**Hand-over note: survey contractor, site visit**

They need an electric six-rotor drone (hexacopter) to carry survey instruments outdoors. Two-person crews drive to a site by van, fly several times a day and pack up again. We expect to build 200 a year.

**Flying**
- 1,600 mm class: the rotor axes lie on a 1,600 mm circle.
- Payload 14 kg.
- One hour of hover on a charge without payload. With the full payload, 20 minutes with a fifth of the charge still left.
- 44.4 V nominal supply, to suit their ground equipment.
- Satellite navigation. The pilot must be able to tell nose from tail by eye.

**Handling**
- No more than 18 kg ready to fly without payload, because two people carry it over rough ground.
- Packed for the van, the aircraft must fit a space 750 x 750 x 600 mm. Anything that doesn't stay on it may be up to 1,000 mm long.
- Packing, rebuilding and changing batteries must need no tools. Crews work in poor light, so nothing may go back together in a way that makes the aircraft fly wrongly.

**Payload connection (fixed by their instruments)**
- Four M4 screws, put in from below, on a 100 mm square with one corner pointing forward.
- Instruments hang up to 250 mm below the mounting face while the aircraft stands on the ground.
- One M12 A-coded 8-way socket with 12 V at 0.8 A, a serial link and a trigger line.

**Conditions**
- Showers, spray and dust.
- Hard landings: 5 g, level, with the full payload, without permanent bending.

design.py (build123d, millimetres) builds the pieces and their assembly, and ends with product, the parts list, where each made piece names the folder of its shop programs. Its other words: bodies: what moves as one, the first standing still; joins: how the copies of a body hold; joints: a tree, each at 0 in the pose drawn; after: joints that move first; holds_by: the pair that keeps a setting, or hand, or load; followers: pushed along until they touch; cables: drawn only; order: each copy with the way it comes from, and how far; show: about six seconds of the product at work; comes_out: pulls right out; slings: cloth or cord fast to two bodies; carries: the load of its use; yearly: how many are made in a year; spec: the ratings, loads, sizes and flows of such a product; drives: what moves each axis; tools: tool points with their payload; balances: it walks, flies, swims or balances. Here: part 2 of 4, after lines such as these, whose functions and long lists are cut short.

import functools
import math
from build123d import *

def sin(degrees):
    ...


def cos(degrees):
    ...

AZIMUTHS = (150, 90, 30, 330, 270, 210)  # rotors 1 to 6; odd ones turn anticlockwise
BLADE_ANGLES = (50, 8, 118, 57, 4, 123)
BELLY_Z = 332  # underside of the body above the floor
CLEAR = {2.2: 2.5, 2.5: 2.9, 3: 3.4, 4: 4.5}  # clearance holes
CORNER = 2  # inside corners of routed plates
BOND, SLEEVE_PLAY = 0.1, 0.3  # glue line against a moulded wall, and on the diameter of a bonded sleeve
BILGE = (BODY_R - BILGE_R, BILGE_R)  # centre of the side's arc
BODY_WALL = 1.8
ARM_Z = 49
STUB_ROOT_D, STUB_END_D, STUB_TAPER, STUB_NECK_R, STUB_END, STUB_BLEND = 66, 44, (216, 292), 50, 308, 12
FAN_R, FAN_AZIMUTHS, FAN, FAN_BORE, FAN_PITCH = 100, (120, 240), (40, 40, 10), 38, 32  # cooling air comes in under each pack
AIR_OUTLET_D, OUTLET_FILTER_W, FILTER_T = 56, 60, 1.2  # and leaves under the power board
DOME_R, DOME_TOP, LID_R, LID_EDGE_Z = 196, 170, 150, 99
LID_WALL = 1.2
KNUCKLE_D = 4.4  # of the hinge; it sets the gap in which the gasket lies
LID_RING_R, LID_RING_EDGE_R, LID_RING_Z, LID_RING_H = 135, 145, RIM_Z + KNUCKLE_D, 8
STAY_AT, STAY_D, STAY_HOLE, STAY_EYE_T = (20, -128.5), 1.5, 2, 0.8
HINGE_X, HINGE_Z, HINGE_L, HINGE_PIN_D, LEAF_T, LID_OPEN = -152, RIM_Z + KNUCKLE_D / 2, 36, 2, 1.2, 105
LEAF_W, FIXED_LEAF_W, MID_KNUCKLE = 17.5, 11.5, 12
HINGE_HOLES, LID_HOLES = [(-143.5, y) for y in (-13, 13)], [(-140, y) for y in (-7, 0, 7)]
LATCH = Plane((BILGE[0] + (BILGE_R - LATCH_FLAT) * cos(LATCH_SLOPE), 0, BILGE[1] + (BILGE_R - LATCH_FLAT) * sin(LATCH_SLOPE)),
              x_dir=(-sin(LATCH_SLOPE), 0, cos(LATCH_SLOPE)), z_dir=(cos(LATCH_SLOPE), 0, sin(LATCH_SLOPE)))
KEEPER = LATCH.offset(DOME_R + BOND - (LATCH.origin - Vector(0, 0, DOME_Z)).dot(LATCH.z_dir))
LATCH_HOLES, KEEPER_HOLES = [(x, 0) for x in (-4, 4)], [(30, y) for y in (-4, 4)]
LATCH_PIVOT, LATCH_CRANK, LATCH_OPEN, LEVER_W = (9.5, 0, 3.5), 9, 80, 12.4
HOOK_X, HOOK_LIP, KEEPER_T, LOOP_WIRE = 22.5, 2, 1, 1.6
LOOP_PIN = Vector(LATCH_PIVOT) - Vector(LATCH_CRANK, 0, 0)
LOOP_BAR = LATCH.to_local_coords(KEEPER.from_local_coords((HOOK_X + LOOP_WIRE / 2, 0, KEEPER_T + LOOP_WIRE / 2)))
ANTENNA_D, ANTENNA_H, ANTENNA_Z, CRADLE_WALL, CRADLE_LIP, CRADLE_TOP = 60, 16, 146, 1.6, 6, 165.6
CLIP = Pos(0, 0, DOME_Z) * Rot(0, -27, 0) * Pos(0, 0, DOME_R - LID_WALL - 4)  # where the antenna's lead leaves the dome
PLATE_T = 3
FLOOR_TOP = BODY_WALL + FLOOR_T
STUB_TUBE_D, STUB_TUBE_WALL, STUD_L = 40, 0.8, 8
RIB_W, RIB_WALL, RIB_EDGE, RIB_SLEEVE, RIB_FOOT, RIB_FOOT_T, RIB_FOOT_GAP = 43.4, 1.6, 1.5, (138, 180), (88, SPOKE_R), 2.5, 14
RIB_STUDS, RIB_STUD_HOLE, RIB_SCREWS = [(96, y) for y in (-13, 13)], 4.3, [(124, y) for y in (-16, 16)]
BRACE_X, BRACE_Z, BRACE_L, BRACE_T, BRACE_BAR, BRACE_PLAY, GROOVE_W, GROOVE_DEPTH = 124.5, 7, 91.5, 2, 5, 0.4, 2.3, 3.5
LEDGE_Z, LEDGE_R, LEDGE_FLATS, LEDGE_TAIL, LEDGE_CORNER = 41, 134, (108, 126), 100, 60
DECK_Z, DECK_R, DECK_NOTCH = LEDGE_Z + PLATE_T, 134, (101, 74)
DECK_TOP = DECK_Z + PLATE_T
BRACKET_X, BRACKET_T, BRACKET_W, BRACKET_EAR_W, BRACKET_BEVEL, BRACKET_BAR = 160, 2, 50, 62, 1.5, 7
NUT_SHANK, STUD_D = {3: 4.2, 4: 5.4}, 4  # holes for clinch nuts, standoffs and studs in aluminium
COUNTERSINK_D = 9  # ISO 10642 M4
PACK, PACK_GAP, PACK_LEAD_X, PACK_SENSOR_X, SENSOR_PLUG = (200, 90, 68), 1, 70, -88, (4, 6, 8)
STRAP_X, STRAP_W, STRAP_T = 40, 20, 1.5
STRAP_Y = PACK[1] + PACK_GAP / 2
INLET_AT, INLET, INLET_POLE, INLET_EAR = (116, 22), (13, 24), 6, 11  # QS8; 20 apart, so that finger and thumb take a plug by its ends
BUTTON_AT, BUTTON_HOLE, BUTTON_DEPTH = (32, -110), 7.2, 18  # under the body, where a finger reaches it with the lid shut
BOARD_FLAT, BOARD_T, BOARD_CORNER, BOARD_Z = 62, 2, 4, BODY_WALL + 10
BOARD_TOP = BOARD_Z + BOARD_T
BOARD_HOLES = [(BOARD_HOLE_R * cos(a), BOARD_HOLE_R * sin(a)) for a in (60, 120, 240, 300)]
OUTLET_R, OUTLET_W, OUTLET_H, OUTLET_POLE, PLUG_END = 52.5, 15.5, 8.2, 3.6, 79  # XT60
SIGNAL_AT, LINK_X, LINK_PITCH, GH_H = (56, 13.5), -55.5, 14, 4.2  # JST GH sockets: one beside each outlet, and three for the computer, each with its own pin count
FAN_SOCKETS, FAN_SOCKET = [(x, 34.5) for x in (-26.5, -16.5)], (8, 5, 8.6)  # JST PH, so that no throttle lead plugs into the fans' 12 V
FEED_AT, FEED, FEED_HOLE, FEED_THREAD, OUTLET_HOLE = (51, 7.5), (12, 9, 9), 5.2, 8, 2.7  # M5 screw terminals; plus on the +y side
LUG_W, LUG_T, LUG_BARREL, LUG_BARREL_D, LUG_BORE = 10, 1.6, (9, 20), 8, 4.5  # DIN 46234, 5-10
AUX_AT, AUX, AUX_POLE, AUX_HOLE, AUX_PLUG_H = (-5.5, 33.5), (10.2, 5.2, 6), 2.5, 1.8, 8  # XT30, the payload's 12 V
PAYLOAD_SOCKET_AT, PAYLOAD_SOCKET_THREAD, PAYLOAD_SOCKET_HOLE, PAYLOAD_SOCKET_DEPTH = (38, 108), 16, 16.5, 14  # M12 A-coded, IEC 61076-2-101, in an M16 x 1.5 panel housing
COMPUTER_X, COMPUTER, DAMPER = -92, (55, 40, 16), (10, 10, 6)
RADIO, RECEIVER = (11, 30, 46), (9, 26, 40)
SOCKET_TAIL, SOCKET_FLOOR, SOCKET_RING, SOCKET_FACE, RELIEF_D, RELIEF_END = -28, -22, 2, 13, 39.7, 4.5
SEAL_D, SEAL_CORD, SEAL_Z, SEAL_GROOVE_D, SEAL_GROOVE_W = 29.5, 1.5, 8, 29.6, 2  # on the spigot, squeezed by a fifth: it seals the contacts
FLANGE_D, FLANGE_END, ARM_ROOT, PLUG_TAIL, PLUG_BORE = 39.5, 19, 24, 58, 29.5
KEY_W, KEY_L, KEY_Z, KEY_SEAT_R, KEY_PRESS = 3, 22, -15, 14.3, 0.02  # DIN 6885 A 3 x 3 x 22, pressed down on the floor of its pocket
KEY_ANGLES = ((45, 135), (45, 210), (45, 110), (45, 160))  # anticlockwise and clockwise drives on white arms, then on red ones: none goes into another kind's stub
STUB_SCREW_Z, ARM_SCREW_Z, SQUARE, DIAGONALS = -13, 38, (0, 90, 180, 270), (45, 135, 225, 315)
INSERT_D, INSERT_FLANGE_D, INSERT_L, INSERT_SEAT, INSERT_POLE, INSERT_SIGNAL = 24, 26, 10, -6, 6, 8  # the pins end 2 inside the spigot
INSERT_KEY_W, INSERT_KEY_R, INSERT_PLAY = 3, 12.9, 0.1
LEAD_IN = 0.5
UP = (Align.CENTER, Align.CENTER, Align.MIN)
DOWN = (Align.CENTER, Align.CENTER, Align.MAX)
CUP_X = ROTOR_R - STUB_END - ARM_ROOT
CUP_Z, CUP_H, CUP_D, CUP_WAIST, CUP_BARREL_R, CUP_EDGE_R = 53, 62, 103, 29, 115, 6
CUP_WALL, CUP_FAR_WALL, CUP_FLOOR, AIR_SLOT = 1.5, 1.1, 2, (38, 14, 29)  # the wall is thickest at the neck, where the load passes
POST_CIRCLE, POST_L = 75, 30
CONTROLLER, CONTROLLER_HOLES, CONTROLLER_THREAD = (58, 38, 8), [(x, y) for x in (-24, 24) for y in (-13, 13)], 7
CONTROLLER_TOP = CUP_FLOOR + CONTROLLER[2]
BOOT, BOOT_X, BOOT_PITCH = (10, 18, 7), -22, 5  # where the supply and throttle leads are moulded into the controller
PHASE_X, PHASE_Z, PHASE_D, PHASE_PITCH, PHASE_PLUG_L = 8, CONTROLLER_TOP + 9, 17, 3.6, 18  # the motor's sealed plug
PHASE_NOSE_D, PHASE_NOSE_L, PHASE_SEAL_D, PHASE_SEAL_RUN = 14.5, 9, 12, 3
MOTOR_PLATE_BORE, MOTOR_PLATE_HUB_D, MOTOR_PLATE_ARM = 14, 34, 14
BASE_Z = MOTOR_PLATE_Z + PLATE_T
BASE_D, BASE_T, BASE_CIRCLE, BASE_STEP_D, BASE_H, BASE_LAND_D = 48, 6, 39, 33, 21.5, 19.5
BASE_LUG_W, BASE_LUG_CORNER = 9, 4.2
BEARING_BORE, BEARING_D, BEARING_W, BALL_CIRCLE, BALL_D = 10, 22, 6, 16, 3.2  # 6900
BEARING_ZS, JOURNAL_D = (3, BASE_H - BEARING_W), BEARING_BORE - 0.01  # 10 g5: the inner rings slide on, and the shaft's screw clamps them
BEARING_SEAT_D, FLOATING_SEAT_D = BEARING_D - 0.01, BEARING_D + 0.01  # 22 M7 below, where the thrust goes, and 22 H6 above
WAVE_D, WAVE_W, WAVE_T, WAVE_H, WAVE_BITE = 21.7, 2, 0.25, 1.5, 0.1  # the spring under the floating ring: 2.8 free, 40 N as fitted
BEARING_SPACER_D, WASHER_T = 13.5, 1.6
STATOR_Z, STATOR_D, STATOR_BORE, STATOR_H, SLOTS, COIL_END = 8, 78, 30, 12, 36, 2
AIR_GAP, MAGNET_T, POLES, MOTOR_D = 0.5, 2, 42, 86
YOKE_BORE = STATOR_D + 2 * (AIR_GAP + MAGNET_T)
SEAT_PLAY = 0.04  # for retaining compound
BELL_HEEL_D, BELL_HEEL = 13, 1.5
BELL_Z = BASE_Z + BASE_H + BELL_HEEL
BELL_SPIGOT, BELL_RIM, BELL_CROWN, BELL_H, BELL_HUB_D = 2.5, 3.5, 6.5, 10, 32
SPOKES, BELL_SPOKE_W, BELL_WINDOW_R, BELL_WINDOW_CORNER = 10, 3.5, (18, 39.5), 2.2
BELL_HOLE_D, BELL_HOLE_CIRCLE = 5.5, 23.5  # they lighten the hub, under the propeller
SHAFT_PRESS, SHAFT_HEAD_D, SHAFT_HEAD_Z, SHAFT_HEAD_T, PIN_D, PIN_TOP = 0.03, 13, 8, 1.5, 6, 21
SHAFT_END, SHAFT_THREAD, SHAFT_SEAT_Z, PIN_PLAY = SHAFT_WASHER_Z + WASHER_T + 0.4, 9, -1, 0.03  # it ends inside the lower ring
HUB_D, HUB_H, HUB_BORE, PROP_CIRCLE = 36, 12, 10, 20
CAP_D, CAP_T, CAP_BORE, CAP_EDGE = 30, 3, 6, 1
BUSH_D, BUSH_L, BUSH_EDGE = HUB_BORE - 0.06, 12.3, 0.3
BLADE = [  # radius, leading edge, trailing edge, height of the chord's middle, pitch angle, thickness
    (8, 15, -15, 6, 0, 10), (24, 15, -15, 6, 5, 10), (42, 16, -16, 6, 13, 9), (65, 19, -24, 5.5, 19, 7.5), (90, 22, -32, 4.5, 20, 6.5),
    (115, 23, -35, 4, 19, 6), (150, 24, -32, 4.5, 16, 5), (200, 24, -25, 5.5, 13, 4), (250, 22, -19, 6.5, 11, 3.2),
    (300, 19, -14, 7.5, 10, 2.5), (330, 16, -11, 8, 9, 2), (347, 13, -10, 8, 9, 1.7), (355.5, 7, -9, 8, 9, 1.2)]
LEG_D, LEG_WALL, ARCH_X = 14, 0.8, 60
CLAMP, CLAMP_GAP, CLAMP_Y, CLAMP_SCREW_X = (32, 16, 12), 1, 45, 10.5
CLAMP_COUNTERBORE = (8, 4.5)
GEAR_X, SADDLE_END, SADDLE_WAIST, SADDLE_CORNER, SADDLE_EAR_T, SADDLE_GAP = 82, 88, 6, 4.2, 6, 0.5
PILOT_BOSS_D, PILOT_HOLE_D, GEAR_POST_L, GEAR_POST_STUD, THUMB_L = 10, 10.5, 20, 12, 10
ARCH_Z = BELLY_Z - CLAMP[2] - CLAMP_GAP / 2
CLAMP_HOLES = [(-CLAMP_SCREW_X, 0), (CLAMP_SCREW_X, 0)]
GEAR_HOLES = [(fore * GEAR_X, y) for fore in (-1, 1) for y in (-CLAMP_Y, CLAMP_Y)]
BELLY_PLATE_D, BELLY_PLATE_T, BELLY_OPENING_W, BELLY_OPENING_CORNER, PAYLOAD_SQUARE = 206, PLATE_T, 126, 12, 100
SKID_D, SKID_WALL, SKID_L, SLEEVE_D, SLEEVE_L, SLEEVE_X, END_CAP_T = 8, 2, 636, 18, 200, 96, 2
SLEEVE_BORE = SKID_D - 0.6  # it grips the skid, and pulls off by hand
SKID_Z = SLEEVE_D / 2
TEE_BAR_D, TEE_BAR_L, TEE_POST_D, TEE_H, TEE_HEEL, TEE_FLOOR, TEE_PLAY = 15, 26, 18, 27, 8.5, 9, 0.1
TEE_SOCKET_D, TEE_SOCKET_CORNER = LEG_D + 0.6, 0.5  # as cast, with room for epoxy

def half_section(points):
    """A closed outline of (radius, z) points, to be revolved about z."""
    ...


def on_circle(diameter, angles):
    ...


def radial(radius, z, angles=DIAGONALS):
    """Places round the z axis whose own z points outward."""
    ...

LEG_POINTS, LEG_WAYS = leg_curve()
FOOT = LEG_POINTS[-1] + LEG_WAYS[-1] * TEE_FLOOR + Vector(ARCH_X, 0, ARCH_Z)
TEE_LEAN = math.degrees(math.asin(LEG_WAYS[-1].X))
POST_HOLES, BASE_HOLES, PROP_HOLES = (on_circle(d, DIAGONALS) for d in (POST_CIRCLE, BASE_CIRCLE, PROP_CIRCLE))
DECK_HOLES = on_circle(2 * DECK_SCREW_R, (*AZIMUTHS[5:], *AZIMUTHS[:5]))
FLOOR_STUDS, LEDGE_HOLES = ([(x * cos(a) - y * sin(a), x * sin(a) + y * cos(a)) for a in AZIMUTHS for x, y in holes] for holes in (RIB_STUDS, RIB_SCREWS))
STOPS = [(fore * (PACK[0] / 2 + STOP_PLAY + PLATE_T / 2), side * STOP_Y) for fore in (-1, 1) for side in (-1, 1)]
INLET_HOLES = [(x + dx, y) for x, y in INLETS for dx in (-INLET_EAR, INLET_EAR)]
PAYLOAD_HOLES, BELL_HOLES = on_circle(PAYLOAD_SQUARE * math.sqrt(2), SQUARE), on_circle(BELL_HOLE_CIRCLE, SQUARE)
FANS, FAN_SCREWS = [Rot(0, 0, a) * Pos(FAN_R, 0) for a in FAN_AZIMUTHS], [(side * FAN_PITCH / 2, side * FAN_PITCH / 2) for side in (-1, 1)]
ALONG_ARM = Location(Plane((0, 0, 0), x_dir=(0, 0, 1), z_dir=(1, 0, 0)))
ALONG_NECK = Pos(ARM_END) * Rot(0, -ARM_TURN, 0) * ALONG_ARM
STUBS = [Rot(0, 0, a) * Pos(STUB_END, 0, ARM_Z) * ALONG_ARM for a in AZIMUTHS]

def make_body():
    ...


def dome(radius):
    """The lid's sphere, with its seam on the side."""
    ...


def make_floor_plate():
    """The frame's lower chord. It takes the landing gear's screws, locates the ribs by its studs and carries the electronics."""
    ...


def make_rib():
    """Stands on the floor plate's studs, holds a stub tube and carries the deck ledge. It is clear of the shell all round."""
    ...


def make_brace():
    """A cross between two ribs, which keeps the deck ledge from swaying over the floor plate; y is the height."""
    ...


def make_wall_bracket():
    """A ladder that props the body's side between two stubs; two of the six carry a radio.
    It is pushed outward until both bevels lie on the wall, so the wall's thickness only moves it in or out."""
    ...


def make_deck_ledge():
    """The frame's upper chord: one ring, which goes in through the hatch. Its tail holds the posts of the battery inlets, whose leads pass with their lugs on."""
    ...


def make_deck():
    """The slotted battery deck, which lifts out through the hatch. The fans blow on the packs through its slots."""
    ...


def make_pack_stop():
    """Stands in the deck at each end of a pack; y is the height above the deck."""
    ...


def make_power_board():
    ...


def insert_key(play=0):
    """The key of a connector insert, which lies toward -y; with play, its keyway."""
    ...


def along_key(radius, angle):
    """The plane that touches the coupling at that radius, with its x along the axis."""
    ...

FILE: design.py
# ================================================================ Drive
def make_motor_plate():
    """A cross, between whose arms the air and the phase leads pass."""
    with BuildPart() as plate:
        with BuildSketch() as outline:
            Circle(MOTOR_PLATE_HUB_D / 2)
            with PolarLocations(0, 2, DIAGONALS[0], 180):
                RectangleRounded(POST_CIRCLE + 9, MOTOR_PLATE_ARM, 2 * CORNER)
            fillet(outline.vertices().filter_by(lambda v: math.hypot(v.X, v.Y) < BASE_D / 2 + 1), 2 * CORNER)
            Circle(MOTOR_PLATE_BORE / 2, mode=Mode.SUBTRACT)
            for holes, d in ((POST_HOLES, CLEAR[3]), (BASE_HOLES, CLEAR[4])):
                with Locations(*holes):
                    Circle(d / 2, mode=Mode.SUBTRACT)
        extrude(amount=PLATE_T)
    return plate.part


BASE_LAND = (BEARING_ZS[0] + BEARING_W, BEARING_ZS[1] - WAVE_H)


def base_outline():
    """The foot of the motor's base: four lugs round the hub."""
    with BuildSketch() as outline:
        with PolarLocations(0, 2, DIAGONALS[0], 180):
            Rectangle(2 * BASE_D, BASE_LUG_W)
        Circle(BASE_STEP_D / 2 + BOND)
        fillet(outline.vertices().filter_by(lambda v: math.hypot(v.X, v.Y) < BASE_D / 2), BASE_LUG_CORNER)
    return outline.sketch


def make_motor_base():
    seat, floating, stator, land = BEARING_SEAT_D / 2, FLOATING_SEAT_D / 2, (STATOR_BORE - SEAT_PLAY) / 2, BASE_LAND_D / 2
    (lower, upper), outline = BASE_LAND, base_outline()
    with BuildPart() as base:
        revolve(half_section([
            (seat + LEAD_IN, 0), (BASE_D / 2 - LEAD_IN, 0), (BASE_D / 2, LEAD_IN), (BASE_D / 2, BASE_T), (BASE_STEP_D / 2, BASE_T), (BASE_STEP_D / 2, STATOR_Z),
            (stator, STATOR_Z), (stator, BASE_H - LEAD_IN), (stator - LEAD_IN, BASE_H), (floating + LEAD_IN, BASE_H), (floating, BASE_H - LEAD_IN), (floating, upper),
            (land, upper), (land, lower), (seat, lower), (seat, LEAD_IN)]), Axis.Z)
        extrude(outline, amount=BASE_H, mode=Mode.INTERSECT)
        with Locations(*BASE_HOLES):
            Hole(4 / 2)
    return base.part


def bell_window():
    with BuildSketch() as window:
        Circle(BELL_WINDOW_R[1])
        Circle(BELL_WINDOW_R[0], mode=Mode.SUBTRACT)
        apex = BELL_SPOKE_W / 2 / sin(180 / SPOKES)
        Polygon((apex, 0), *[(apex + MOTOR_D * cos(180 / SPOKES), side * MOTOR_D * sin(180 / SPOKES)) for side in (-1, 1)], align=None, mode=Mode.INTERSECT)
        fillet(window.vertices().filter_by(lambda v: abs(v.Y) > 1), BELL_WINDOW_CORNER)
    return window.sketch


def make_motor_bell():
    spigot, bore, window = (YOKE_BORE - SEAT_PLAY) / 2, BEARING_BORE / 2, bell_window()
    with BuildPart() as bell:
        revolve(half_section([
            (bore, -BELL_HEEL), (BELL_HEEL_D / 2, -BELL_HEEL), (BELL_HEEL_D / 2, 0), (spigot - LEAD_IN, 0), (spigot, LEAD_IN), (spigot, BELL_SPIGOT), (MOTOR_D / 2, BELL_SPIGOT),
            (MOTOR_D / 2, BELL_RIM), (BELL_WINDOW_R[1], BELL_RIM), (BELL_HUB_D / 2, BELL_CROWN), (BELL_HUB_D / 2, BELL_H), (SHAFT_HEAD_D / 2 + 0.5, BELL_H),
            (SHAFT_HEAD_D / 2 + 0.5, SHAFT_HEAD_Z), (bore + LEAD_IN, SHAFT_HEAD_Z), (bore, SHAFT_HEAD_Z - LEAD_IN)]), Axis.Z)
        with BuildSketch():
            with PolarLocations(0, SPOKES):
                add(window)
        extrude(amount=BELL_H, mode=Mode.SUBTRACT)
        with Locations(*PROP_HOLES):
            Hole(3 / 2)
        with Locations(*BELL_HOLES):
            Hole(BELL_HOLE_D / 2)
    return bell.part


def make_motor_shaft():
    journal, seat, pin, top = JOURNAL_D / 2, (BEARING_BORE + SHAFT_PRESS) / 2, (PIN_D - PIN_PLAY) / 2, SHAFT_HEAD_Z + SHAFT_HEAD_T
    with BuildPart() as shaft:
        revolve(half_section([
            (0, SHAFT_END), (journal - LEAD_IN, SHAFT_END), (journal, SHAFT_END + LEAD_IN), (journal, SHAFT_SEAT_Z), (seat, SHAFT_SEAT_Z), (seat, SHAFT_HEAD_Z),
            (SHAFT_HEAD_D / 2, SHAFT_HEAD_Z), (SHAFT_HEAD_D / 2, top), (pin, top), (pin, PIN_TOP - LEAD_IN), (pin - LEAD_IN, PIN_TOP), (0, PIN_TOP)]), Axis.Z)
        with Locations((0, 0, SHAFT_END)):
            Hole(4 / 2, SHAFT_THREAD)
            Hole(3.3 / 2, SHAFT_THREAD + 3)
    return shaft.part


def make_propeller_cap():
    with BuildPart() as cap:
        Cylinder(CAP_D / 2, CAP_T, align=UP)
        chamfer(cap.edges().sort_by(Axis.Z)[-1], CAP_EDGE)
        Hole(CAP_BORE / 2)
        with Locations(*PROP_HOLES):
            Hole(CLEAR[3] / 2)
    return cap.part


def bush(outside, bore, length):
    r, hole, edge = outside / 2, bore / 2, BUSH_EDGE
    with BuildPart() as part:
        revolve(half_section([(hole + edge, 0), (r - edge, 0), (r, edge), (r, length - edge), (r - edge, length), (hole + edge, length), (hole, length - edge), (hole, edge)]), Axis.Z)
    return part.part


CENTRING_BUSH, BEARING_SPACER = (BUSH_D, PIN_D, BUSH_L), (BEARING_SPACER_D, BEARING_BORE + 0.1, BEARING_ZS[1] - BASE_LAND[0])


def make_centring_bush():
    return bush(*CENTRING_BUSH)


def make_bearing_spacer():
    """Lies between the inner rings, so that the shaft's screw does not load the balls."""
    return bush(*BEARING_SPACER)


# ================================================================ Landing gear
def make_leg_arch():
    with BuildPart() as arch:
        with BuildLine() as centre:
            Line((0, 0, 0), LEG_POINTS[0])
            for k in (0, 1):
                TangentArc(*LEG_POINTS[2 * k:2 * k + 2], tangent=LEG_WAYS[k])
                Line(*LEG_POINTS[2 * k + 1:2 * k + 3])
        with BuildSketch(Plane.XZ):
            Circle(LEG_D / 2)
            Circle(LEG_D / 2 - LEG_WALL, mode=Mode.SUBTRACT)
        sweep(path=centre.line)
        mirror(about=Plane.XZ)
    return arch.part


SADDLE_TOP = BELLY_Z - ARCH_Z - SADDLE_GAP
SADDLE_STEP, PILOT_BOSS_H = ARCH_X + CLAMP[0] / 2, SADDLE_GAP + BODY_WALL
SADDLE_HOLES = [(fore * ARCH_X + x, y) for fore in (-1, 1) for x, y in CLAMP_HOLES]


def saddle_outline():
    with BuildSketch() as outline:
        RectangleRounded(2 * SADDLE_END, CLAMP[1], CORNER)
        with GridLocations(0, SADDLE_WAIST + CLAMP[1], 1, 2):
            RectangleRounded(2 * ARCH_X - CLAMP[0], CLAMP[1], SADDLE_CORNER, mode=Mode.SUBTRACT)
    return outline.sketch


def make_leg_saddle():
    """A beam over both arches, whose axes lie along y. It is screwed to the frame at each end, where a boss passes through the shell and bears on the floor plate."""
    outline = saddle_outline()
    with BuildPart() as saddle:
        with BuildSketch(Plane.XY.offset(CLAMP_GAP / 2)):
            add(outline)
        extrude(amount=SADDLE_TOP - CLAMP_GAP / 2)
        with Locations((0, 0, SADDLE_TOP - SADDLE_EAR_T)), PolarLocations(SADDLE_STEP, 2):
            Box(CLAMP[0], CLAMP[1], SADDLE_TOP, align=(Align.MIN, Align.CENTER, Align.MAX), mode=Mode.SUBTRACT)
        with GridLocations(2 * ARCH_X, 0, 2, 1):
            Cylinder(LEG_D / 2, CLAMP[1], rotation=(90, 0, 0), mode=Mode.SUBTRACT)
        with Locations((0, 0, SADDLE_TOP)), GridLocations(2 * GEAR_X, 0, 2, 1):
            Cylinder(PILOT_BOSS_D / 2, PILOT_BOSS_H, align=UP)
            Hole(CLEAR[4] / 2)
        chamfer(saddle.faces().group_by(Axis.Z)[-1].edges().filter_by(lambda edge: edge.radius > CLEAR[4]), LEAD_IN)
        with Locations(*SADDLE_HOLES):
            Hole(4 / 2)
    return saddle.part


def make_leg_cap():
    with BuildPart() as cap:
        with Locations((0, 0, -CLAMP_GAP / 2)):
            Box(*CLAMP, align=DOWN)
        Cylinder(LEG_D / 2, CLAMP[1], rotation=(90, 0, 0), mode=Mode.SUBTRACT)
        with Locations(*[Pos(x, y, -CLAMP_GAP / 2 - CLAMP[2]) * Rot(180, 0, 0) for x, y in CLAMP_HOLES]):
            CounterBoreHole(CLEAR[4] / 2, CLAMP_COUNTERBORE[0] / 2, CLAMP_COUNTERBORE[1])
    return cap.part


def make_belly_plate():
    """Carries the payload on four clinch nuts, and is soft enough to flow into their shanks. The cooling air leaves through its middle."""
    with BuildPart() as plate:
        with BuildSketch():
            Circle(BELLY_PLATE_D / 2)
            RectangleRounded(BELLY_OPENING_W, BELLY_OPENING_W, BELLY_OPENING_CORNER, mode=Mode.SUBTRACT)
            for holes, d in ((GEAR_HOLES, CLEAR[4]), (PAYLOAD_HOLES, NUT_SHANK[4])):
                with Locations(*holes):
                    Circle(d / 2, mode=Mode.SUBTRACT)
        extrude(amount=BELLY_PLATE_T)
    return plate.part


TEE_MOUTH = Rot(0, -TEE_LEAN, 0) * Pos(0, 0, TEE_H)


def tee_socket(beyond=0):
    """The room for the leg, carried on beyond its mouth."""
    with BuildPart() as socket:
        with Locations(TEE_MOUTH * Pos(0, 0, beyond)):
            Cylinder(TEE_SOCKET_D / 2, TEE_H - TEE_FLOOR + beyond, align=DOWN)
        fillet(socket.edges().filter_by(GeomType.CIRCLE).sort_by(Axis.Z)[0], TEE_SOCKET_CORNER)
    return socket.part


def tee_blank():
    """As cast, with the leg's socket cored."""
    with BuildPart() as blank:
        with Locations(Rot(0, -TEE_LEAN, 0) * Pos(0, 0, -TEE_HEEL)):
            Cylinder(TEE_POST_D / 2, TEE_H + TEE_HEEL, rotation=(0, 0, 90), align=UP)
        fillet(blank.edges().filter_by(GeomType.CIRCLE).sort_by(Axis.Z)[0], TEE_HEEL - 1)
        Cylinder(TEE_BAR_D / 2, TEE_BAR_L, rotation=(0, 90, 0))
        add(tee_socket(), mode=Mode.SUBTRACT)
    return blank.part


def make_tee():
    with BuildPart() as tee:
        add(tee_blank())
        with Locations(Rot(0, 90, 0)):
            Hole((SKID_D + TEE_PLAY) / 2)
        with Locations(*radial(TEE_POST_D / 2, 0, [90])):
            Hole(3 / 2, TEE_POST_D / 2)
    return tee.part


def tube(outside, bore, length):
    with BuildPart() as part:
        with BuildSketch():
            Circle(outside / 2)
            Circle(bore / 2, mode=Mode.SUBTRACT)
        extrude(amount=length)
    return part.part


def make_skid():
    return tube(SKID_D, SKID_D - 2 * SKID_WALL, SKID_L)


def make_front_sleeve():
    return tube(SLEEVE_D, SLEEVE_BORE, SLEEVE_L)


def make_rear_sleeve():
    return make_front_sleeve()


# ================================================================ Bought units
def blade_section(radius, lead, trail, height, pitch, thickness):
    """A cambered aerofoil, which fills out to an oval toward the hub."""
    chord, oval = (lead - trail) / cos(pitch), max(0, min(1, (65 - radius) / 40))
    plane = Plane((radius, (lead + trail) / 2, height), x_dir=(0, cos(pitch), sin(pitch)), z_dir=(1, 0, 0))
    points = []
    for angle in range(0, 361, 30):
        along = cos(angle)
        half = thickness / 2 * sin(angle) * (1 - (1 - oval) * 0.6 * along) * (1 - 0.13 * (1 - oval)) + 0.3 * cos(angle / 2)
        points.append((-chord / 2 * along, half + 0.04 * chord * (1 - oval) * (1 - along**2)))
    with BuildSketch(plane) as section:
        with BuildLine():
            Spline(*points)
            Line(points[-1], points[0])
        make_face()
    return section.sketch


@functools.cache
def make_left_propeller():
    """Turns anticlockwise, seen from above."""
    sections = [blade_section(*row) for row in BLADE]
    with BuildPart() as blade:
        loft(sections)
    with BuildPart() as propeller:
        Cylinder(HUB_D / 2, HUB_H, rotation=(0, 0, 90), align=UP)
        with PolarLocations(0, 2):
            add(blade.part)
        Hole(HUB_BORE / 2)
        with Locations(*PROP_HOLES):
            Hole(3.2 / 2)
    return propeller.part


def make_right_propeller():
    with BuildPart() as propeller:
        add(make_left_propeller())
        mirror(about=Plane.XZ, mode=Mode.REPLACE)
    return propeller.part


TOOTH_W, TOOTH_ROOT, SHOE_T, SLOT_MOUTH, COIL_W = 2.4, 27, 1.2, 1.6, 4.4
STATOR_WINDOW_R, STATOR_WINDOW = 20.5, (7, 8)


def make_stator():
    with BuildPart() as stator:
        with BuildSketch():
            Circle(STATOR_D / 2)
            Circle(STATOR_D / 2 - SHOE_T, mode=Mode.SUBTRACT)
            with PolarLocations(STATOR_D / 2, SLOTS, 180 / SLOTS):
                Rectangle(4 * SHOE_T, SLOT_MOUTH, mode=Mode.SUBTRACT)
            with PolarLocations(0, SLOTS):
                Rectangle((STATOR_D - SHOE_T) / 2, TOOTH_W, align=(Align.MIN, Align.CENTER))
            Circle(TOOTH_ROOT)
            with PolarLocations(STATOR_WINDOW_R, 12):
                RectangleRounded(*STATOR_WINDOW, 1, mode=Mode.SUBTRACT)
            Circle(STATOR_BORE / 2, mode=Mode.SUBTRACT)
        extrude(amount=STATOR_H)
    return stator.part


def make_winding():
    with BuildPart() as coil:
        with BuildSketch(Plane.YZ.offset(TOOTH_ROOT + 0.5)):
            with Locations((0, STATOR_H / 2)):
                SlotOverall(STATOR_H + 2 * COIL_END, COIL_W, rotation=90)
                Rectangle(TOOTH_W, STATOR_H, mode=Mode.SUBTRACT)
        extrude(amount=STATOR_D / 2 - SHOE_T - TOOTH_ROOT - 1)
    with BuildPart() as winding:
        with PolarLocations(0, SLOTS):
            add(coil.part)
        revolve(half_section([(TOOTH_ROOT - 1, -1.6), (TOOTH_ROOT + 2, -1.6), (TOOTH_ROOT + 2, -0.6), (TOOTH_ROOT - 1, -0.6)]), Axis.Z)  # leads from coil to coil
    return winding.part


def make_magnet_rotor():
    bottom, top = -COIL_END, BELL_Z + BELL_SPIGOT - BASE_Z - STATOR_Z
    with BuildPart() as rotor:
        revolve(half_section([(YOKE_BORE / 2, bottom), (MOTOR_D / 2, bottom), (MOTOR_D / 2, top), (YOKE_BORE / 2, top)]), Axis.Z)
        with BuildSketch():
            with PolarLocations(STATOR_D / 2 + AIR_GAP, POLES, 180 / POLES):
                Rectangle(MAGNET_T + 0.5, 4.8, align=(Align.MIN, Align.CENTER))
        extrude(amount=STATOR_H)
    return rotor.part


def make_bearing_inner_ring():
    with BuildPart() as ring:
        add(tube(13.8, BEARING_BORE, BEARING_W))
        with Locations((0, 0, BEARING_W / 2)):
            Torus(BALL_CIRCLE / 2, BALL_D / 2 + 0.02, mode=Mode.SUBTRACT)
    return ring.part


def make_bearing_outer_ring():
    with BuildPart() as ring:
        revolve(half_section([(BEARING_D / 2, 0), (BEARING_D / 2, BEARING_W), (9.4, BEARING_W), (9.4, BEARING_W - 0.3), (7, BEARING_W - 0.3), (7, 0.3), (9.4, 0.3), (9.4, 0)]), Axis.Z)
        with Locations((0, 0, BEARING_W / 2)):
            Torus(BALL_CIRCLE / 2, BALL_D / 2)
    return ring.part


def make_wave_spring():
    """Three waves and a gap, drawn a little into the land and the outer ring that it presses apart."""
    radius, swing = (WAVE_D - WAVE_W) / 2, (WAVE_H - WAVE_T) / 2 + WAVE_BITE
    stations = [Plane((radius * cos(a), radius * sin(a), WAVE_H / 2 + swing * sin(3 * a)), x_dir=(cos(a), sin(a), 0), z_dir=(-sin(a), cos(a), 0)) for a in range(0, 360, 15)]
    with BuildPart() as spring:
        for station in stations:
            with BuildSketch(station):
                Rectangle(WAVE_W, WAVE_T)
        loft()
    return spring.part


PHASE = Pos(PHASE_X, 0, PHASE_Z) * ALONG_ARM  # the mouth of the motor's plug, in the cup's frame


def phase_nose(d):
    """What the controller's socket puts into the motor's plug: round at the seal, with a flat beyond it as its key."""
    with BuildPart() as nose:
        Cylinder(d / 2, PHASE_NOSE_L, align=UP)
        with Locations((d / 2 - 1.5, 0, PHASE_SEAL_RUN + SEAL_GROOVE_W)):
            Box(d, d, d, align=(Align.MIN, Align.CENTER, Align.MIN), mode=Mode.SUBTRACT)
    return nose.part

def make_speed_controller():
    """Potted, with tapped holes underneath. Its supply and throttle leads are moulded in and end in the arm's coupling; the motor's socket has an O-ring."""
    nose, groove = phase_nose(PHASE_NOSE_D), tube(PHASE_D, PHASE_SEAL_D + 0.04, SEAL_GROOVE_W)
    with BuildPart() as controller:
        add(block(*CONTROLLER, 4))
        with Locations((BOOT_X, 0, CONTROLLER[2])):
            add(block(*BOOT, 2))
        with Locations((0, 0, CONTROLLER[2])):
            Box(PHASE_X, PHASE_D - 4, PHASE_Z - CONTROLLER_TOP, align=(Align.MIN, Align.CENTER, Align.MIN))
        with Locations(Pos(0, 0, -CUP_FLOOR) * PHASE):
            Cylinder(PHASE_D / 2, PHASE_X, align=DOWN)
            add(nose)
            with Locations((0, 0, PHASE_SEAL_RUN - SEAL_GROOVE_W / 2)):
                add(groove, mode=Mode.SUBTRACT)
        with Locations(*CONTROLLER_HOLES):
            Hole(3 / 2, CONTROLLER_THREAD)
    return controller.part


def make_phase_plug():
    nose = phase_nose(PHASE_NOSE_D - PLUG_GRIP)
    with BuildPart() as plug:
        Cylinder(PHASE_D / 2, PHASE_PLUG_L, align=UP)
        chamfer(plug.edges().sort_by(Axis.Z)[-1], 2)
        add(nose, mode=Mode.SUBTRACT)
        Cone(PHASE_NOSE_D / 2 + LEAD_IN, PHASE_NOSE_D / 2 - LEAD_IN, 2 * LEAD_IN, align=UP, mode=Mode.SUBTRACT)
    return plug.part


CONTACTS = [((0, INSERT_POLE), 4), ((0, -INSERT_POLE), 4), ((INSERT_SIGNAL, 1.5), 1.5), ((INSERT_SIGNAL, -1.5), 1.5)]


def insert_body(way):
    """The keyed part of an insert, behind a flange on z = 0 that faces the other insert."""
    key = insert_key()
    with BuildPart() as body:
        with BuildSketch():
            Circle((INSERT_D - INSERT_PLAY) / 2)
            add(key)
        extrude(amount=-way * INSERT_L)
        with BuildSketch():
            Circle(INSERT_FLANGE_D / 2 - INSERT_PLAY)
        extrude(amount=way)
    return body.part


def make_socket_insert():
    """Its nose goes into the spigot. The contacts float by 0.3 behind their countersinks."""
    nose = INSERT_SEAT - SOCKET_FLOOR - 2
    with BuildPart() as insert:
        add(insert_body(1))
        Cylinder(INSERT_D / 2, nose, align=UP)
        chamfer(insert.edges().sort_by(Axis.Z)[-1], 1)
        for place, d in CONTACTS:
            with Locations((*place, nose)):
                CounterSinkHole(d / 2 + 0.05, d / 2 + LEAD_IN, INSERT_L + 1, 90)
    return insert.part


def make_plug_insert():
    with BuildPart() as insert:
        add(insert_body(-1))
        for place, d in CONTACTS:
            with Locations(place):
                Cylinder(d / 2, INSERT_L + 1, align=DOWN)
        chamfer(insert.edges().group_by(Axis.Z)[0], 0.4)
    return insert.part


def o_ring(bore, cord):
    with BuildPart() as ring:
        Torus((bore + cord) / 2, cord / 2)
    return ring.part


def hinge_leaf(side, width, knuckles, holes, hole_d):
    """A leaf below (-1) or above (1) the hinge's axis, which runs along y through the origin."""
    r = KNUCKLE_D / 2
    with BuildPart() as leaf:
        with Locations((r + 0.3, 0, side * (r - LEAF_T / 2))):
            Box(width - r - 0.3, HINGE_L, LEAF_T, align=(Align.MIN, Align.CENTER, Align.CENTER))
        for y, length in knuckles:
            with Locations((0, y, 0)):
                Cylinder(r, length, rotation=(90, 0, 0))
                with Locations((0, 0, side * (r - LEAF_T / 2))):
                    Box(2 * r, length, LEAF_T, align=(Align.MIN, Align.CENTER, Align.CENTER))
        Cylinder(HINGE_PIN_D / 2 + (0.03 if side > 0 else -0.01), HINGE_L, rotation=(90, 0, 0), mode=Mode.SUBTRACT)
        with Locations(*[(x - HINGE_X, y) for x, y in holes]):
            Hole(hole_d / 2)
    return leaf.part


def make_fixed_leaf():
    length = (HINGE_L - MID_KNUCKLE) / 2 - 0.1
    return hinge_leaf(-1, FIXED_LEAF_W, [(side * (HINGE_L - length) / 2, length) for side in (-1, 1)], HINGE_HOLES, CLEAR[2.5])


def make_lid_leaf():
    return hinge_leaf(1, LEAF_W, [(0, MID_KNUCKLE)], LID_HOLES, CLEAR[2.2])


def make_lid_stay():
    """A cord from a knot on the lid's ring to an eyelet under a deck screw. It is 305 long, and taut when the lid is open."""
    eye, knot = Vector(*DECK_HOLES[-1], DECK_TOP), Vector(*STAY_AT, LID_RING_Z + LID_RING_H + 2)
    with BuildPart() as stay:
        with BuildLine() as cord:
            drop = Line(knot, (*STAY_AT, LID_RING_Z - 1))
            Spline(drop @ 1, (6, -125, 88), (-42, -115, 82), (-62, -108, 70), (-44, -104, 58), (0, -104, 57), (46, -103, 56), (59, -109, 52), (44, -120, 49),
                   eye + Vector(3.2, 0, STAY_EYE_T), tangents=((0, 0, -1), (-1, 0, 0)))
        with BuildSketch(Plane(knot)):
            Circle(STAY_D / 2)
        sweep(path=cord.line)
        with Locations(knot):
            Sphere(2)
        with Locations(eye):
            Cylinder(4, STAY_EYE_T, align=UP)
            Hole(3.2 / 2, 1)
    return stay.part


def make_lead_clip():
    with BuildPart() as clip:
        with Locations(CLIP):
            Cylinder(3.2, 6, rotation=(0, 90, 0))
            with Locations((0, 0, 2.5)):
                Box(12, 12, 2, align=UP)
            Cylinder(1.55, 6, rotation=(0, 90, 0), mode=Mode.SUBTRACT)
        add(dome(DOME_R - LID_WALL - BOND), mode=Mode.INTERSECT)
    return clip.part


def make_latch_base():
    with BuildPart() as base:
        with Locations((2, 0, 0)):
            Box(20, 10, 1, align=UP)
        with Locations(LATCH_PIVOT):
            Cylinder(2.5, 10, rotation=(90, 0, 0))
            Cylinder(1, LEVER_W, rotation=(90, 0, 0))
            Box(5, 10, LATCH_PIVOT[2], align=DOWN)
        with Locations(*LATCH_HOLES):
            Hole(CLEAR[2.5] / 2)
    return base.part


def make_latch_lever():
    """A channel over the base, whose tail is lifted to open. The loop pulls along a line 1.7 under the pivot, so the gasket holds the lever shut."""
    with BuildPart() as lever:
        with BuildSketch(Plane.XZ):
            with Locations((LATCH_PIVOT[0] + 2.5, LATCH_PIVOT[2] - 2.5)):
                RectangleRounded(28, 6.5, 2.5, align=(Align.MAX, Align.MIN))
        extrude(amount=LEVER_W / 2, both=True)
        with Locations((0, 0, LATCH_PIVOT[2] + 3)):
            Box(40, 10.4, 10, align=DOWN, mode=Mode.SUBTRACT)
        for place, d in ((LATCH_PIVOT, 2), (LOOP_PIN, LOOP_WIRE)):
            with Locations(place):
                Cylinder(d / 2 + 0.05, LEVER_W, rotation=(90, 0, 0), mode=Mode.SUBTRACT)
        with Locations(*LATCH_HOLES):
            Hole(2.6)
    return lever.part


def make_latch_loop():
    """Spring wire, with its ends in the lever's cheeks and its bar under the keeper's hook."""
    side, end = Vector(0, LEVER_W / 2 + LOOP_WIRE + 0.2, 0), Vector(0, LEVER_W / 2 - 2, 0)
    with BuildPart() as loop:
        with BuildLine() as wire:
            FilletPolyline(LOOP_PIN + end, LOOP_PIN + side, LOOP_BAR + side, LOOP_BAR - side, LOOP_PIN - side, LOOP_PIN - end, radius=LOOP_WIRE)
        with BuildSketch(Plane(LOOP_PIN + end, z_dir=end)):
            Circle(LOOP_WIRE / 2)
        sweep(path=wire.line)
    return loop.part


def make_keeper():
    throat = KEEPER_T + LOOP_WIRE + 0.3
    with BuildPart() as keeper:
        with Locations((HOOK_X - 2, 0, 0)):
            Box(13, 13, KEEPER_T, align=(Align.MIN, Align.CENTER, Align.MIN))
        with BuildSketch(Plane.XZ) as hook:  # its lip reaches over the loop's bar
            Polygon((HOOK_X - 2, 0), (HOOK_X, 0), (HOOK_X, throat), (HOOK_X + HOOK_LIP, throat), (HOOK_X + HOOK_LIP, throat + 1.2), (HOOK_X - 2, throat + 1.2), align=None)
            fillet(hook.vertices().group_by(Axis.Y)[-1].sort_by(Axis.X)[0], 2)
        extrude(amount=4, both=True)
        with Locations(*KEEPER_HOLES):
            Hole(CLEAR[2.2] / 2)
    return keeper.part


def block(length, width, height, corner):
    with BuildPart() as part:
        with BuildSketch():
            RectangleRounded(length, width, corner)
        extrude(amount=height)
    return part.part


def make_battery():
    with BuildPart() as pack:
        Box(*PACK, align=UP)
        fillet(pack.edges(), 5)
        with Locations((PACK_LEAD_X, 0, PACK[2])):
            Box(16, 18, 8, align=UP)
        with Locations((PACK_SENSOR_X, 0, PACK[2])):  # the thermistor's socket
            add(sensor_plug(PLUG_GRIP), mode=Mode.SUBTRACT)
    return pack.part


def sensor_plug(under=0):
    """Keyed by two cut corners, and half sunk in its socket."""
    with BuildPart() as plug:
        Box(SENSOR_PLUG[0] - under, SENSOR_PLUG[1] - under, SENSOR_PLUG[2])
        chamfer(plug.edges().filter_by(Axis.Z).group_by(Axis.X)[0], 1)
    return plug.part


def make_fan():
    """Blows upward. Its impeller is drawn in one with its frame"""
    with BuildPart() as fan:
        add(block(*FAN, 3))
        Hole(FAN_BORE / 2)
        with GridLocations(FAN_PITCH, FAN_PITCH, 2, 2):
            Hole(CLEAR[3] / 2)
        Cylinder(9, FAN[2] - 1, align=UP)
        with PolarLocations(0, 2, DIAGONALS[0], 180):
            Box(FAN_BORE + 1, 2, 1.2, align=UP)
        with PolarLocations(12.9, 7), Locations((0, 0, FAN[2] / 2 + 0.5)):
            Box(9.8, 7, 0.7, rotation=(40, 0, 0))
    return fan.part


def air_filter(width, bore, pitch=0):
    """A grille over a mesh that stops dust and spray. The mesh is left out"""
    with BuildPart() as grille:
        with BuildSketch():
            RectangleRounded(width, width, 3)
            Circle(bore / 2, mode=Mode.SUBTRACT)
            with PolarLocations(0, 2, DIAGONALS[0], 180):
                Rectangle(bore + 1, 1.5)
            Circle(bore / 4 + 0.6)
            Circle(bore / 4 - 0.6, mode=Mode.SUBTRACT)
            if pitch:
                with GridLocations(pitch, pitch, 2, 2):
                    Circle(CLEAR[3] / 2, mode=Mode.SUBTRACT)
        extrude(amount=-FILTER_T)
    return grille.part


def make_feed_terminal():
    with BuildPart() as terminal:
        add(block(*FEED, 1))
        with Locations((0, 0, FEED[2])):
            Hole(5 / 2, FEED_THREAD)
    return terminal.part


def make_feed_lug():
    """Crimped on its lead, which leaves along x."""
    with BuildPart() as lug:
        with BuildSketch():
            Circle(LUG_W / 2)
            Rectangle(LUG_BARREL[0] + 2, LUG_BARREL_D - 3, align=(Align.MIN, Align.CENTER))
            Circle(5.3 / 2, mode=Mode.SUBTRACT)
        extrude(amount=LUG_T)
        with BuildSketch(Plane.YZ.offset(LUG_BARREL[0])), Locations((0, LUG_BARREL_D / 2 + LEAD_IN)):
            Circle(LUG_BARREL_D / 2)
            Circle(LUG_BORE / 2, mode=Mode.SUBTRACT)
        extrude(amount=LUG_BARREL[1] - LUG_BARREL[0])
    return lug.part


def make_strap():
    with BuildPart() as strap:
        with BuildSketch(Plane.YZ):
            for grow, mode in ((STRAP_T, Mode.ADD), (0, Mode.SUBTRACT)):
                with BuildSketch(mode=mode) as loop:
                    with Locations((0, (PACK[2] - PLATE_T) / 2)):
                        Rectangle(2 * (STRAP_Y + grow), PACK[2] + PLATE_T + 2 * grow)
                    fillet(loop.vertices().group_by(Axis.Y)[-1], 5 + grow)
                    fillet(loop.vertices().group_by(Axis.Y)[0], 1.5 + grow)
        extrude(amount=STRAP_W / 2, both=True)
    return strap.part


INLET_DEPTH, INLET_FLANGE, INLET_NOSE, PACK_PLUG_H, PLUG_GRIP, PLUG_DEPTH = 11, 2, 14, 30, 0.06, 6


def make_battery_inlet():
    with BuildPart() as inlet:
        with BuildSketch():
            RectangleRounded(*INLET, 3)
        extrude(amount=-INLET_DEPTH)
        with BuildSketch():
            RectangleRounded(2 * INLET_EAR + 7, INLET[1] + 2, 3)
        extrude(amount=INLET_FLANGE)
        with BuildSketch():
            RectangleRounded(INLET[0] - 3, INLET[1] - 3, 2)
        extrude(amount=INLET_NOSE)
        with GridLocations(2 * INLET_EAR, 0, 2, 1):
            Hole(CLEAR[3] / 2)
    return inlet.part


def make_battery_plug():
    with BuildPart() as plug:
        add(block(*INLET, PACK_PLUG_H, 3))
        add(block(INLET[0] - 3 - PLUG_GRIP, INLET[1] - 3 - PLUG_GRIP, INLET_NOSE - INLET_FLANGE, 2), mode=Mode.SUBTRACT)
        with Locations(*[(0, side * INLET[1] / 2, PACK_PLUG_H - 4 * n) for side in (-1, 1) for n in range(1, 5)]):  # ribs for finger and thumb
            Cylinder(1, INLET[0], rotation=(0, 90, 0), mode=Mode.SUBTRACT)
    return plug.part


def keyed_section(x, inset):
    """The section of an XT60 plug, with its two cut corners."""
    with BuildSketch(Plane.YZ.offset(x)) as section:
        with Locations((0, OUTLET_H / 2)):
            Rectangle(OUTLET_W - 2 * inset, OUTLET_H - 2 * inset)
        chamfer(section.vertices().group_by(Axis.X)[-1], 2.5 - inset / 2)
    return section.sketch


def make_arm_outlet():
    with BuildPart() as outlet:
        extrude(keyed_section(OUTLET_R - 2, 0), amount=BOARD_FLAT - OUTLET_R + 2)
        extrude(keyed_section(BOARD_FLAT, 1), amount=PLUG_DEPTH)
    return outlet.part


def make_arm_lead_plug():
    with BuildPart() as plug:
        extrude(keyed_section(BOARD_FLAT, 0), amount=PLUG_END - BOARD_FLAT)
        extrude(keyed_section(BOARD_FLAT, 1 + PLUG_GRIP / 2), amount=PLUG_DEPTH, mode=Mode.SUBTRACT)
    return plug.part


def aux_section(z, inset):
    """The section of an XT30 plug, with its two cut corners."""
    with BuildSketch(Plane.XY.offset(z)) as section:
        Rectangle(AUX[0] - 2 * inset, AUX[1] - 2 * inset)
        chamfer(section.vertices().group_by(Axis.X)[0], 1.5 - inset / 2)
    return section.sketch


def make_payload_outlet():
    with BuildPart() as outlet:
        extrude(aux_section(0, 0), amount=AUX[2])
        extrude(aux_section(AUX[2], 0.7), amount=AUX_PLUG_H / 2)
    return outlet.part


def make_payload_lead_plug():
    with BuildPart() as plug:
        extrude(aux_section(0, 0), amount=AUX_PLUG_H)
        extrude(aux_section(0, 0.7 + PLUG_GRIP / 2), amount=AUX_PLUG_H / 2, mode=Mode.SUBTRACT)
    return plug.part


def make_payload_socket():
    """Goes in from below, with the sealing ring of its flange on z = 0."""
    with BuildPart() as socket:
        with BuildSketch():
            RegularPolygon(19 / 2, 6, major_radius=False)
        extrude(amount=-4)
        Cylinder(7.5, 12, align=DOWN)
        Cylinder(PAYLOAD_SOCKET_THREAD / 2, PAYLOAD_SOCKET_DEPTH, align=UP)
        with BuildSketch(Plane.XY.offset(-12)):  # the M12 thread round the keyed insert, and its eight contacts
            Circle(6)
            Circle(4.1, mode=Mode.SUBTRACT)
            with Locations((4.1, 0)):
                Circle(0.7)
            with Locations((0, 0), *on_circle(5.5, range(45, 360, 45))):
                Circle(0.45)
        extrude(amount=7, mode=Mode.SUBTRACT)
    return socket.part


def gh_socket(ways):
    return block(4.2, 3.25 + 1.25 * ways, GH_H, 0.3)


def make_flight_computer():
    with BuildPart() as computer:
        add(block(*COMPUTER, 4))
        chamfer(computer.edges().group_by(Axis.Z)[-1], 1.5)
        with Locations(*[(x, y, COMPUTER[2]) for x, y in COMPUTER_PORTS.values()]):
            Box(5, 11, 1, mode=Mode.SUBTRACT)
    return computer.part


COMPUTER_PORTS = {"backup": (17, 13), "motors": (17, 0), "power": (17, -13), "payload": (8, 13), "button": (8, 0), "telemetry": (-2, 10), "receiver": (-2, -10),
                  "pack 1": (-12.5, 13), "antenna": (-15, 0), "pack 2": (-12.5, -13)}


def radio(size):
    with BuildPart() as part:
        add(block(*size, 2))
        with Locations((0, size[1] / 4, size[2])):
            Cylinder(3, 14, align=UP)
    return part.part


def make_antenna():
    with BuildPart() as antenna:
        Cylinder(ANTENNA_D / 2, ANTENNA_H, align=UP)
        fillet(antenna.edges().sort_by(Axis.Z)[-1], 5)
    return antenna.part


def make_arming_button():
    with BuildPart() as button:
        revolve(half_section([(0, -13), (4.75, -13), (4.75, -BODY_WALL), (3.5, -BODY_WALL), (3.5, 3), (2, 3), (2, 8), (0, 8)]), Axis.Z)
        with Locations((0, 0, -13)):
            Box(6, 0.6, BUTTON_DEPTH - 13, align=DOWN)
    return button.part


def make_end_plug():
    bore = SKID_D / 2 - SKID_WALL
    with BuildPart() as plug:
        revolve(half_section([(0, -10), (bore - 0.5, -10), (bore + 0.1, -8), (bore + 0.1, 0), (SKID_D / 2, 0), (SKID_D / 2, END_CAP_T / 2), (bore, END_CAP_T), (0, END_CAP_T)]), Axis.Z)
    return plug.part


# ================================================================ Standard parts
def screw(d, length, head_d, head_h, key, domed=True):
    crown = [(head_d / 2, 0.15 * head_h), (0.46 * head_d, 0.4 * head_h), (0.35 * head_d, 0.75 * head_h), (0.23 * head_d, head_h)]
    barrel = [(head_d / 2, 0.9 * head_h), (0.45 * head_d, head_h)]
    with BuildPart() as part:
        revolve(half_section([(0, -length), (0.38 * d, -length), (d / 2, 0.12 * d - length), (d / 2, 0), (head_d / 2, 0), *(crown if domed else barrel), (0, head_h)]), Axis.Z)
        with BuildSketch(Plane.XY.offset(head_h)):
            RegularPolygon(key / 2, 6, major_radius=False)
        extrude(amount=-0.6 * head_h, mode=Mode.SUBTRACT)
    return part.part


@functools.cache
def button_screw(d, length):
    return screw(d, length, *{2.5: (4.7, 1.4, 1.5), 3: (5.7, 1.65, 2), 4: (7.6, 2.2, 2.5), 5: (9.5, 2.75, 3)}[d])


@functools.cache
def cap_screw(d, length):
    return screw(d, length, *{4: (7, 4, 3)}[d], domed=False)


def make_tapping_screw():
    with BuildPart() as part:
        revolve(half_section([(0, -6.5), (0.2, -6.5), (1.1, -4.7), (1.1, 0), (2.1, 0), (2.1, 1.1), (1.4, 1.8), (0, 1.8)]), Axis.Z)
        with Locations((0, 0, 1.8)), PolarLocations(0, 2, angular_range=180):
            Box(2.2, 0.5, 1.6, mode=Mode.SUBTRACT)
    return part.part


def make_thumb_screw():
    with BuildPart() as part:
        revolve(half_section([(0, -THUMB_L), (1.5, -THUMB_L), (2, 0.5 - THUMB_L), (2, 0), (4, 0), (4, 6), (8, 6), (8, 9.5), (0, 9.5)]), Axis.Z)
        with PolarLocations(8.3, 16):
            Hole(0.8, 10)
    return part.part


def make_set_screw():
    with BuildPart() as part:
        revolve(half_section([(0, -4), (1.15, -4), (1.5, -3.65), (1.5, 0), (0, 0)]), Axis.Z)
        with BuildSketch():
            RegularPolygon(0.75, 6, major_radius=False)
        extrude(amount=-1.5, mode=Mode.SUBTRACT)
    return part.part


def hexagon(d, flats, height, ring=0):
    with BuildPart() as part:
        with BuildSketch():
            RegularPolygon(flats / 2, 6, major_radius=False)
        extrude(amount=height)
        if ring:
            Cylinder(0.46 * flats, height + ring, align=UP)
        Hole(d / 2)
    return part.part


def post(d, flats, length, stud_length):
    """A hexagon standoff that hangs under z = 0: a stud above, and a thread half its length deep below."""
    with BuildPart() as part:
        with BuildSketch():
            RegularPolygon(flats / 2, 6, major_radius=False)
        extrude(amount=-length)
        add(stud(d, stud_length))
        with Locations((0, 0, -length)):
            Hole(d / 2, length / 2)
    return part.part


def parallel_key(width, length):
    with BuildPart() as part:
        with BuildSketch():
            SlotOverall(length, width)
        extrude(amount=width)
    return part.part


def press_nut(d, body_d, height, shank, shank_d):
    with BuildPart() as part:
        revolve(half_section([(d / 2, -shank), (shank_d / 2, -shank), (shank_d / 2, 0), (body_d / 2, 0), (body_d / 2, height), (d / 2, height)]), Axis.Z)
    return part.part


def countersunk_screw(d, length):
    head = COUNTERSINK_D / 2 - 0.02
    with BuildPart() as part:
        revolve(half_section([(0, -length), (0.4 * d, -length), (d / 2, 0.1 * d - length), (d / 2, d / 2 - head), (head, 0), (0, 0)]), Axis.Z)
        with BuildSketch():
            RegularPolygon(2.5 / 2, 6, major_radius=False)
        extrude(amount=-1.7, mode=Mode.SUBTRACT)
    return part.part


def stud(d, length):
    with BuildPart() as part:
        Cylinder(d / 2, length, align=UP)
        chamfer(part.edges().sort_by(Axis.Z)[-1], 0.12 * d)
    return part.part


def pin(d, length):
    with BuildPart() as part:
        Cylinder(d / 2, length, align=UP)
        chamfer(part.edges().filter_by(GeomType.CIRCLE), d / 10)
    return part.part


# ================================================================ Places
HULL = Pos(0, 0, BELLY_Z)
FLIP = Rot(180, 0, 0)
SECTORS = [HULL * Rot(0, 0, a) for a in AZIMUTHS]
JOINTS = [HULL * stub for stub in STUBS]
ARMS = [sector * Pos(STUB_END + ARM_ROOT, 0, ARM_Z) for sector in SECTORS]
CUPS = [arm * Pos(CUP_X, 0, CUP_Z) for arm in ARMS]
BELLS = [cup * Pos(0, 0, BELL_Z) * Rot(0, 0, blade - azimuth) for cup, blade, azimuth in zip(CUPS, BLADE_ANGLES, AZIMUTHS)]
STATORS = [cup * Pos(0, 0, BASE_Z + STATOR_Z) for cup in CUPS]
BEARINGS = [cup * Pos(0, 0, BASE_Z + z) for cup in CUPS for z in BEARING_ZS]
BAYS = [HULL * Rot(0, 0, a) for a in range(0, 360, 60)]
RADIO_BAYS, RADIO_Z = (BAYS[2], BAYS[4]), 27
SIDES = (-1, 1, 1, -1, 1, 1)  # of each outlet, for its signal socket
SIGNALS = [sector * Pos(SIGNAL_AT[0], side * SIGNAL_AT[1], BOARD_TOP) for sector, side in zip(SECTORS, SIDES)]
HINGE, ON_LATCH, ON_KEEPER = HULL * Pos(HINGE_X, 0, HINGE_Z), HULL * LATCH.location, HULL * KEEPER.location
ARCHES = [Rot(0, 0, a) * Pos(ARCH_X, 0, ARCH_Z) for a in (180, 0)]
CLAMPS = [arch * Pos(0, y, 0) for arch in ARCHES for y in (-CLAMP_Y, CLAMP_Y)]
SADDLES = [Pos(0, y, ARCH_Z) for y in (-CLAMP_Y, CLAMP_Y)]
TEES = [Location(Plane((fore * FOOT.X, side * FOOT.Y, SKID_Z), x_dir=(fore, 0, 0), z_dir=(0, -side * LEG_WAYS[-1].Y, -LEG_WAYS[-1].Z)))
        for side in (-1, 1) for fore in (-1, 1)]
SKID_ENDS = [Pos(0, side * FOOT.Y, SKID_Z) * Rot(0, 90 * fore, 0) for side in (-1, 1) for fore in (-1, 1)]
SWELLED, PLAIN, NOSE = (1, 2, 4), (3,), (0, 5)  # which cup is of which kind
HANDS = (2, 1, 0, 1, 0, 3)  # which of the key angles each arm has
WHITE_ARMS = sorted(SWELLED + PLAIN)
NECKS = [arm * ALONG_NECK for arm in ARMS]
KEYS = [[joint * along_key(KEY_SEAT_R, angle).location * Pos(KEY_Z, 0) for angle in KEY_ANGLES[hand]] for hand, joint in zip(HANDS, JOINTS)]
PHASES, COOLERS = [cup * PHASE for cup in CUPS], [HULL * fan for fan in FANS]
LINKS = {name: (LINK_X, side * LINK_PITCH) for name, side in (("power", -1), ("motors", 0), ("backup", 1))}
FEEDS, PACKS = [(FEED_AT[0], side * FEED_AT[1]) for side in (1, -1)], [(0, side * (PACK[1] + PACK_GAP) / 2) for side in (1, -1)]
FEED_TOP, PACK_TOP = BOARD_TOP + FEED[2], DECK_TOP + PACK[2]
PAYLOAD_SOCKET = HULL * Pos(*PAYLOAD_SOCKET_AT)


def at(place, holes, z, turn=Location()):
    return [place * Pos(x, y, z) * turn for x, y in holes]


def each(places, holes, z, turn=Location()):
    return [spot for place in places for spot in at(place, holes, z, turn)]


def copies(piece, places):
    return [place * piece for place in places]


if __name__ == "__main__":
    centre = [(0, 0)]
    assembly = Compound(children=[
        HULL * make_body(),  # Body-1
        HULL * Pos(0, 0, BODY_WALL) * make_floor_plate(),  # Floor plate-1
        *copies(press_nut(4, 7.9, 2, 0.9, NUT_SHANK[4]), at(HULL, GEAR_HOLES, FLOOR_TOP)),  # Floor nut
        *copies(tube(NUT_SHANK[3], 3, BOARD_Z - BODY_WALL), at(HULL, BOARD_HOLES, BODY_WALL)),  # Board standoff
        *copies(stud(STUD_D, STUD_L), at(HULL, FLOOR_STUDS, BODY_WALL)),  # Floor stud
        *copies(make_rib(), SECTORS),  # Rib
        *copies(hexagon(4, 7, 3.2), each(SECTORS, RIB_STUDS, FLOOR_TOP + RIB_FOOT_T)),  # Rib nut
        *copies(make_brace(), [bay * Plane.YZ.offset(BRACE_X - BRACE_T / 2).location * Pos(0, (BRACE_Z + LEDGE_Z) / 2) for bay in BAYS]),  # Brace
        *copies(make_wall_bracket(), [bay * Plane.YZ.offset(BRACKET_X).location * Pos(0, BILGE[1]) for bay in BAYS]),  # Wall bracket
        HULL * Pos(0, 0, LEDGE_Z) * make_deck_ledge(),  # Deck ledge-1
        *copies(countersunk_screw(4, 10), at(HULL, LEDGE_HOLES, DECK_Z - 0.02)),  # Ledge screw
        *copies(press_nut(3, 6.3, 1.5, 0.9, NUT_SHANK[3]), at(HULL, DECK_HOLES + INLET_HOLES, LEDGE_Z, FLIP)),  # Ledge nut
        HULL * Pos(0, 0, DECK_Z) * make_deck(),  # Deck-1
        *copies(make_pack_stop(), at(HULL, STOPS, DECK_TOP, Plane.YZ.offset(-PLATE_T / 2).location)),  # Pack stop
        *copies(button_screw(3, 8), at(HULL, DECK_HOLES[:-1], DECK_TOP)),  # Deck screw
        HULL * Pos(*DECK_HOLES[-1], DECK_TOP + STAY_EYE_T) * button_screw(3, 10),  # Stay screw-1
        *copies(make_fan(), each(COOLERS, centre, BODY_WALL)),  # Fan
        *copies(air_filter(FAN[0], FAN_BORE, FAN_PITCH), COOLERS),  # Fan filter
        *copies(button_screw(3, 20), each(COOLERS, FAN_SCREWS, -FILTER_T, FLIP)),  # Fan screw
        *copies(hexagon(3, 5.5, 3, 1), each(COOLERS, FAN_SCREWS, BODY_WALL + FAN[2])),  # Fan nut
        HULL * Pos(0, 0, BODY_WALL) * air_filter(OUTLET_FILTER_W, AIR_OUTLET_D),  # Outlet filter-1

        HULL * Pos(0, 0, BOARD_Z) * make_power_board(),  # Power board-1
        *copies(button_screw(3, 8), at(HULL, BOARD_HOLES, BOARD_TOP)),  # Board screw
        *copies(make_arm_outlet(), each(SECTORS, centre, BOARD_TOP)),  # Arm outlet
        *copies(make_arm_lead_plug(), each(SECTORS, centre, BOARD_TOP)),  # Arm lead plug
        HULL * Pos(*AUX_AT, BOARD_TOP) * make_payload_outlet(),  # Payload outlet-1
        HULL * Pos(*AUX_AT, BOARD_TOP + AUX[2]) * make_payload_lead_plug(),  # Payload lead plug-1
        PAYLOAD_SOCKET * make_payload_socket(),  # Payload socket-1
        PAYLOAD_SOCKET * Pos(0, 0, BODY_WALL) * hexagon(PAYLOAD_SOCKET_THREAD, 19, 3),  # Payload socket nut-1
        *copies(gh_socket(2), SIGNALS),  # Signal socket
        HULL * Pos(*LINKS["power"], BOARD_TOP) * gh_socket(6),  # Computer power socket-1
        HULL * Pos(*LINKS["backup"], BOARD_TOP) * gh_socket(4),  # Computer backup power socket-1
        HULL * Pos(*LINKS["motors"], BOARD_TOP) * gh_socket(8),  # Computer signal socket-1
        *copies(block(*FAN_SOCKET, 0.3), at(HULL, FAN_SOCKETS, BOARD_TOP)),  # Fan socket
        *copies(make_feed_terminal(), at(HULL, FEEDS, BOARD_TOP)),  # Feed terminal
        *copies(make_feed_lug(), at(HULL, FEEDS, FEED_TOP)),  # Feed lug
        *copies(button_screw(5, 8), at(HULL, FEEDS, FEED_TOP + LUG_T)),  # Feed screw
        *copies(block(*DAMPER, 1), at(HULL, [(COMPUTER_X + x, y) for x in (-22, 22) for y in (-13, 13)], FLOOR_TOP)),  # Damper
        HULL * Pos(COMPUTER_X, 0, FLOOR_TOP + DAMPER[2]) * make_flight_computer(),  # Flight computer-1
        RADIO_BAYS[0] * Pos(BRACKET_X - RADIO[0] / 2, 0, RADIO_Z) * radio(RADIO),  # Telemetry radio-1
        RADIO_BAYS[1] * Pos(BRACKET_X - RECEIVER[0] / 2, 0, RADIO_Z) * radio(RECEIVER),  # Control receiver-1
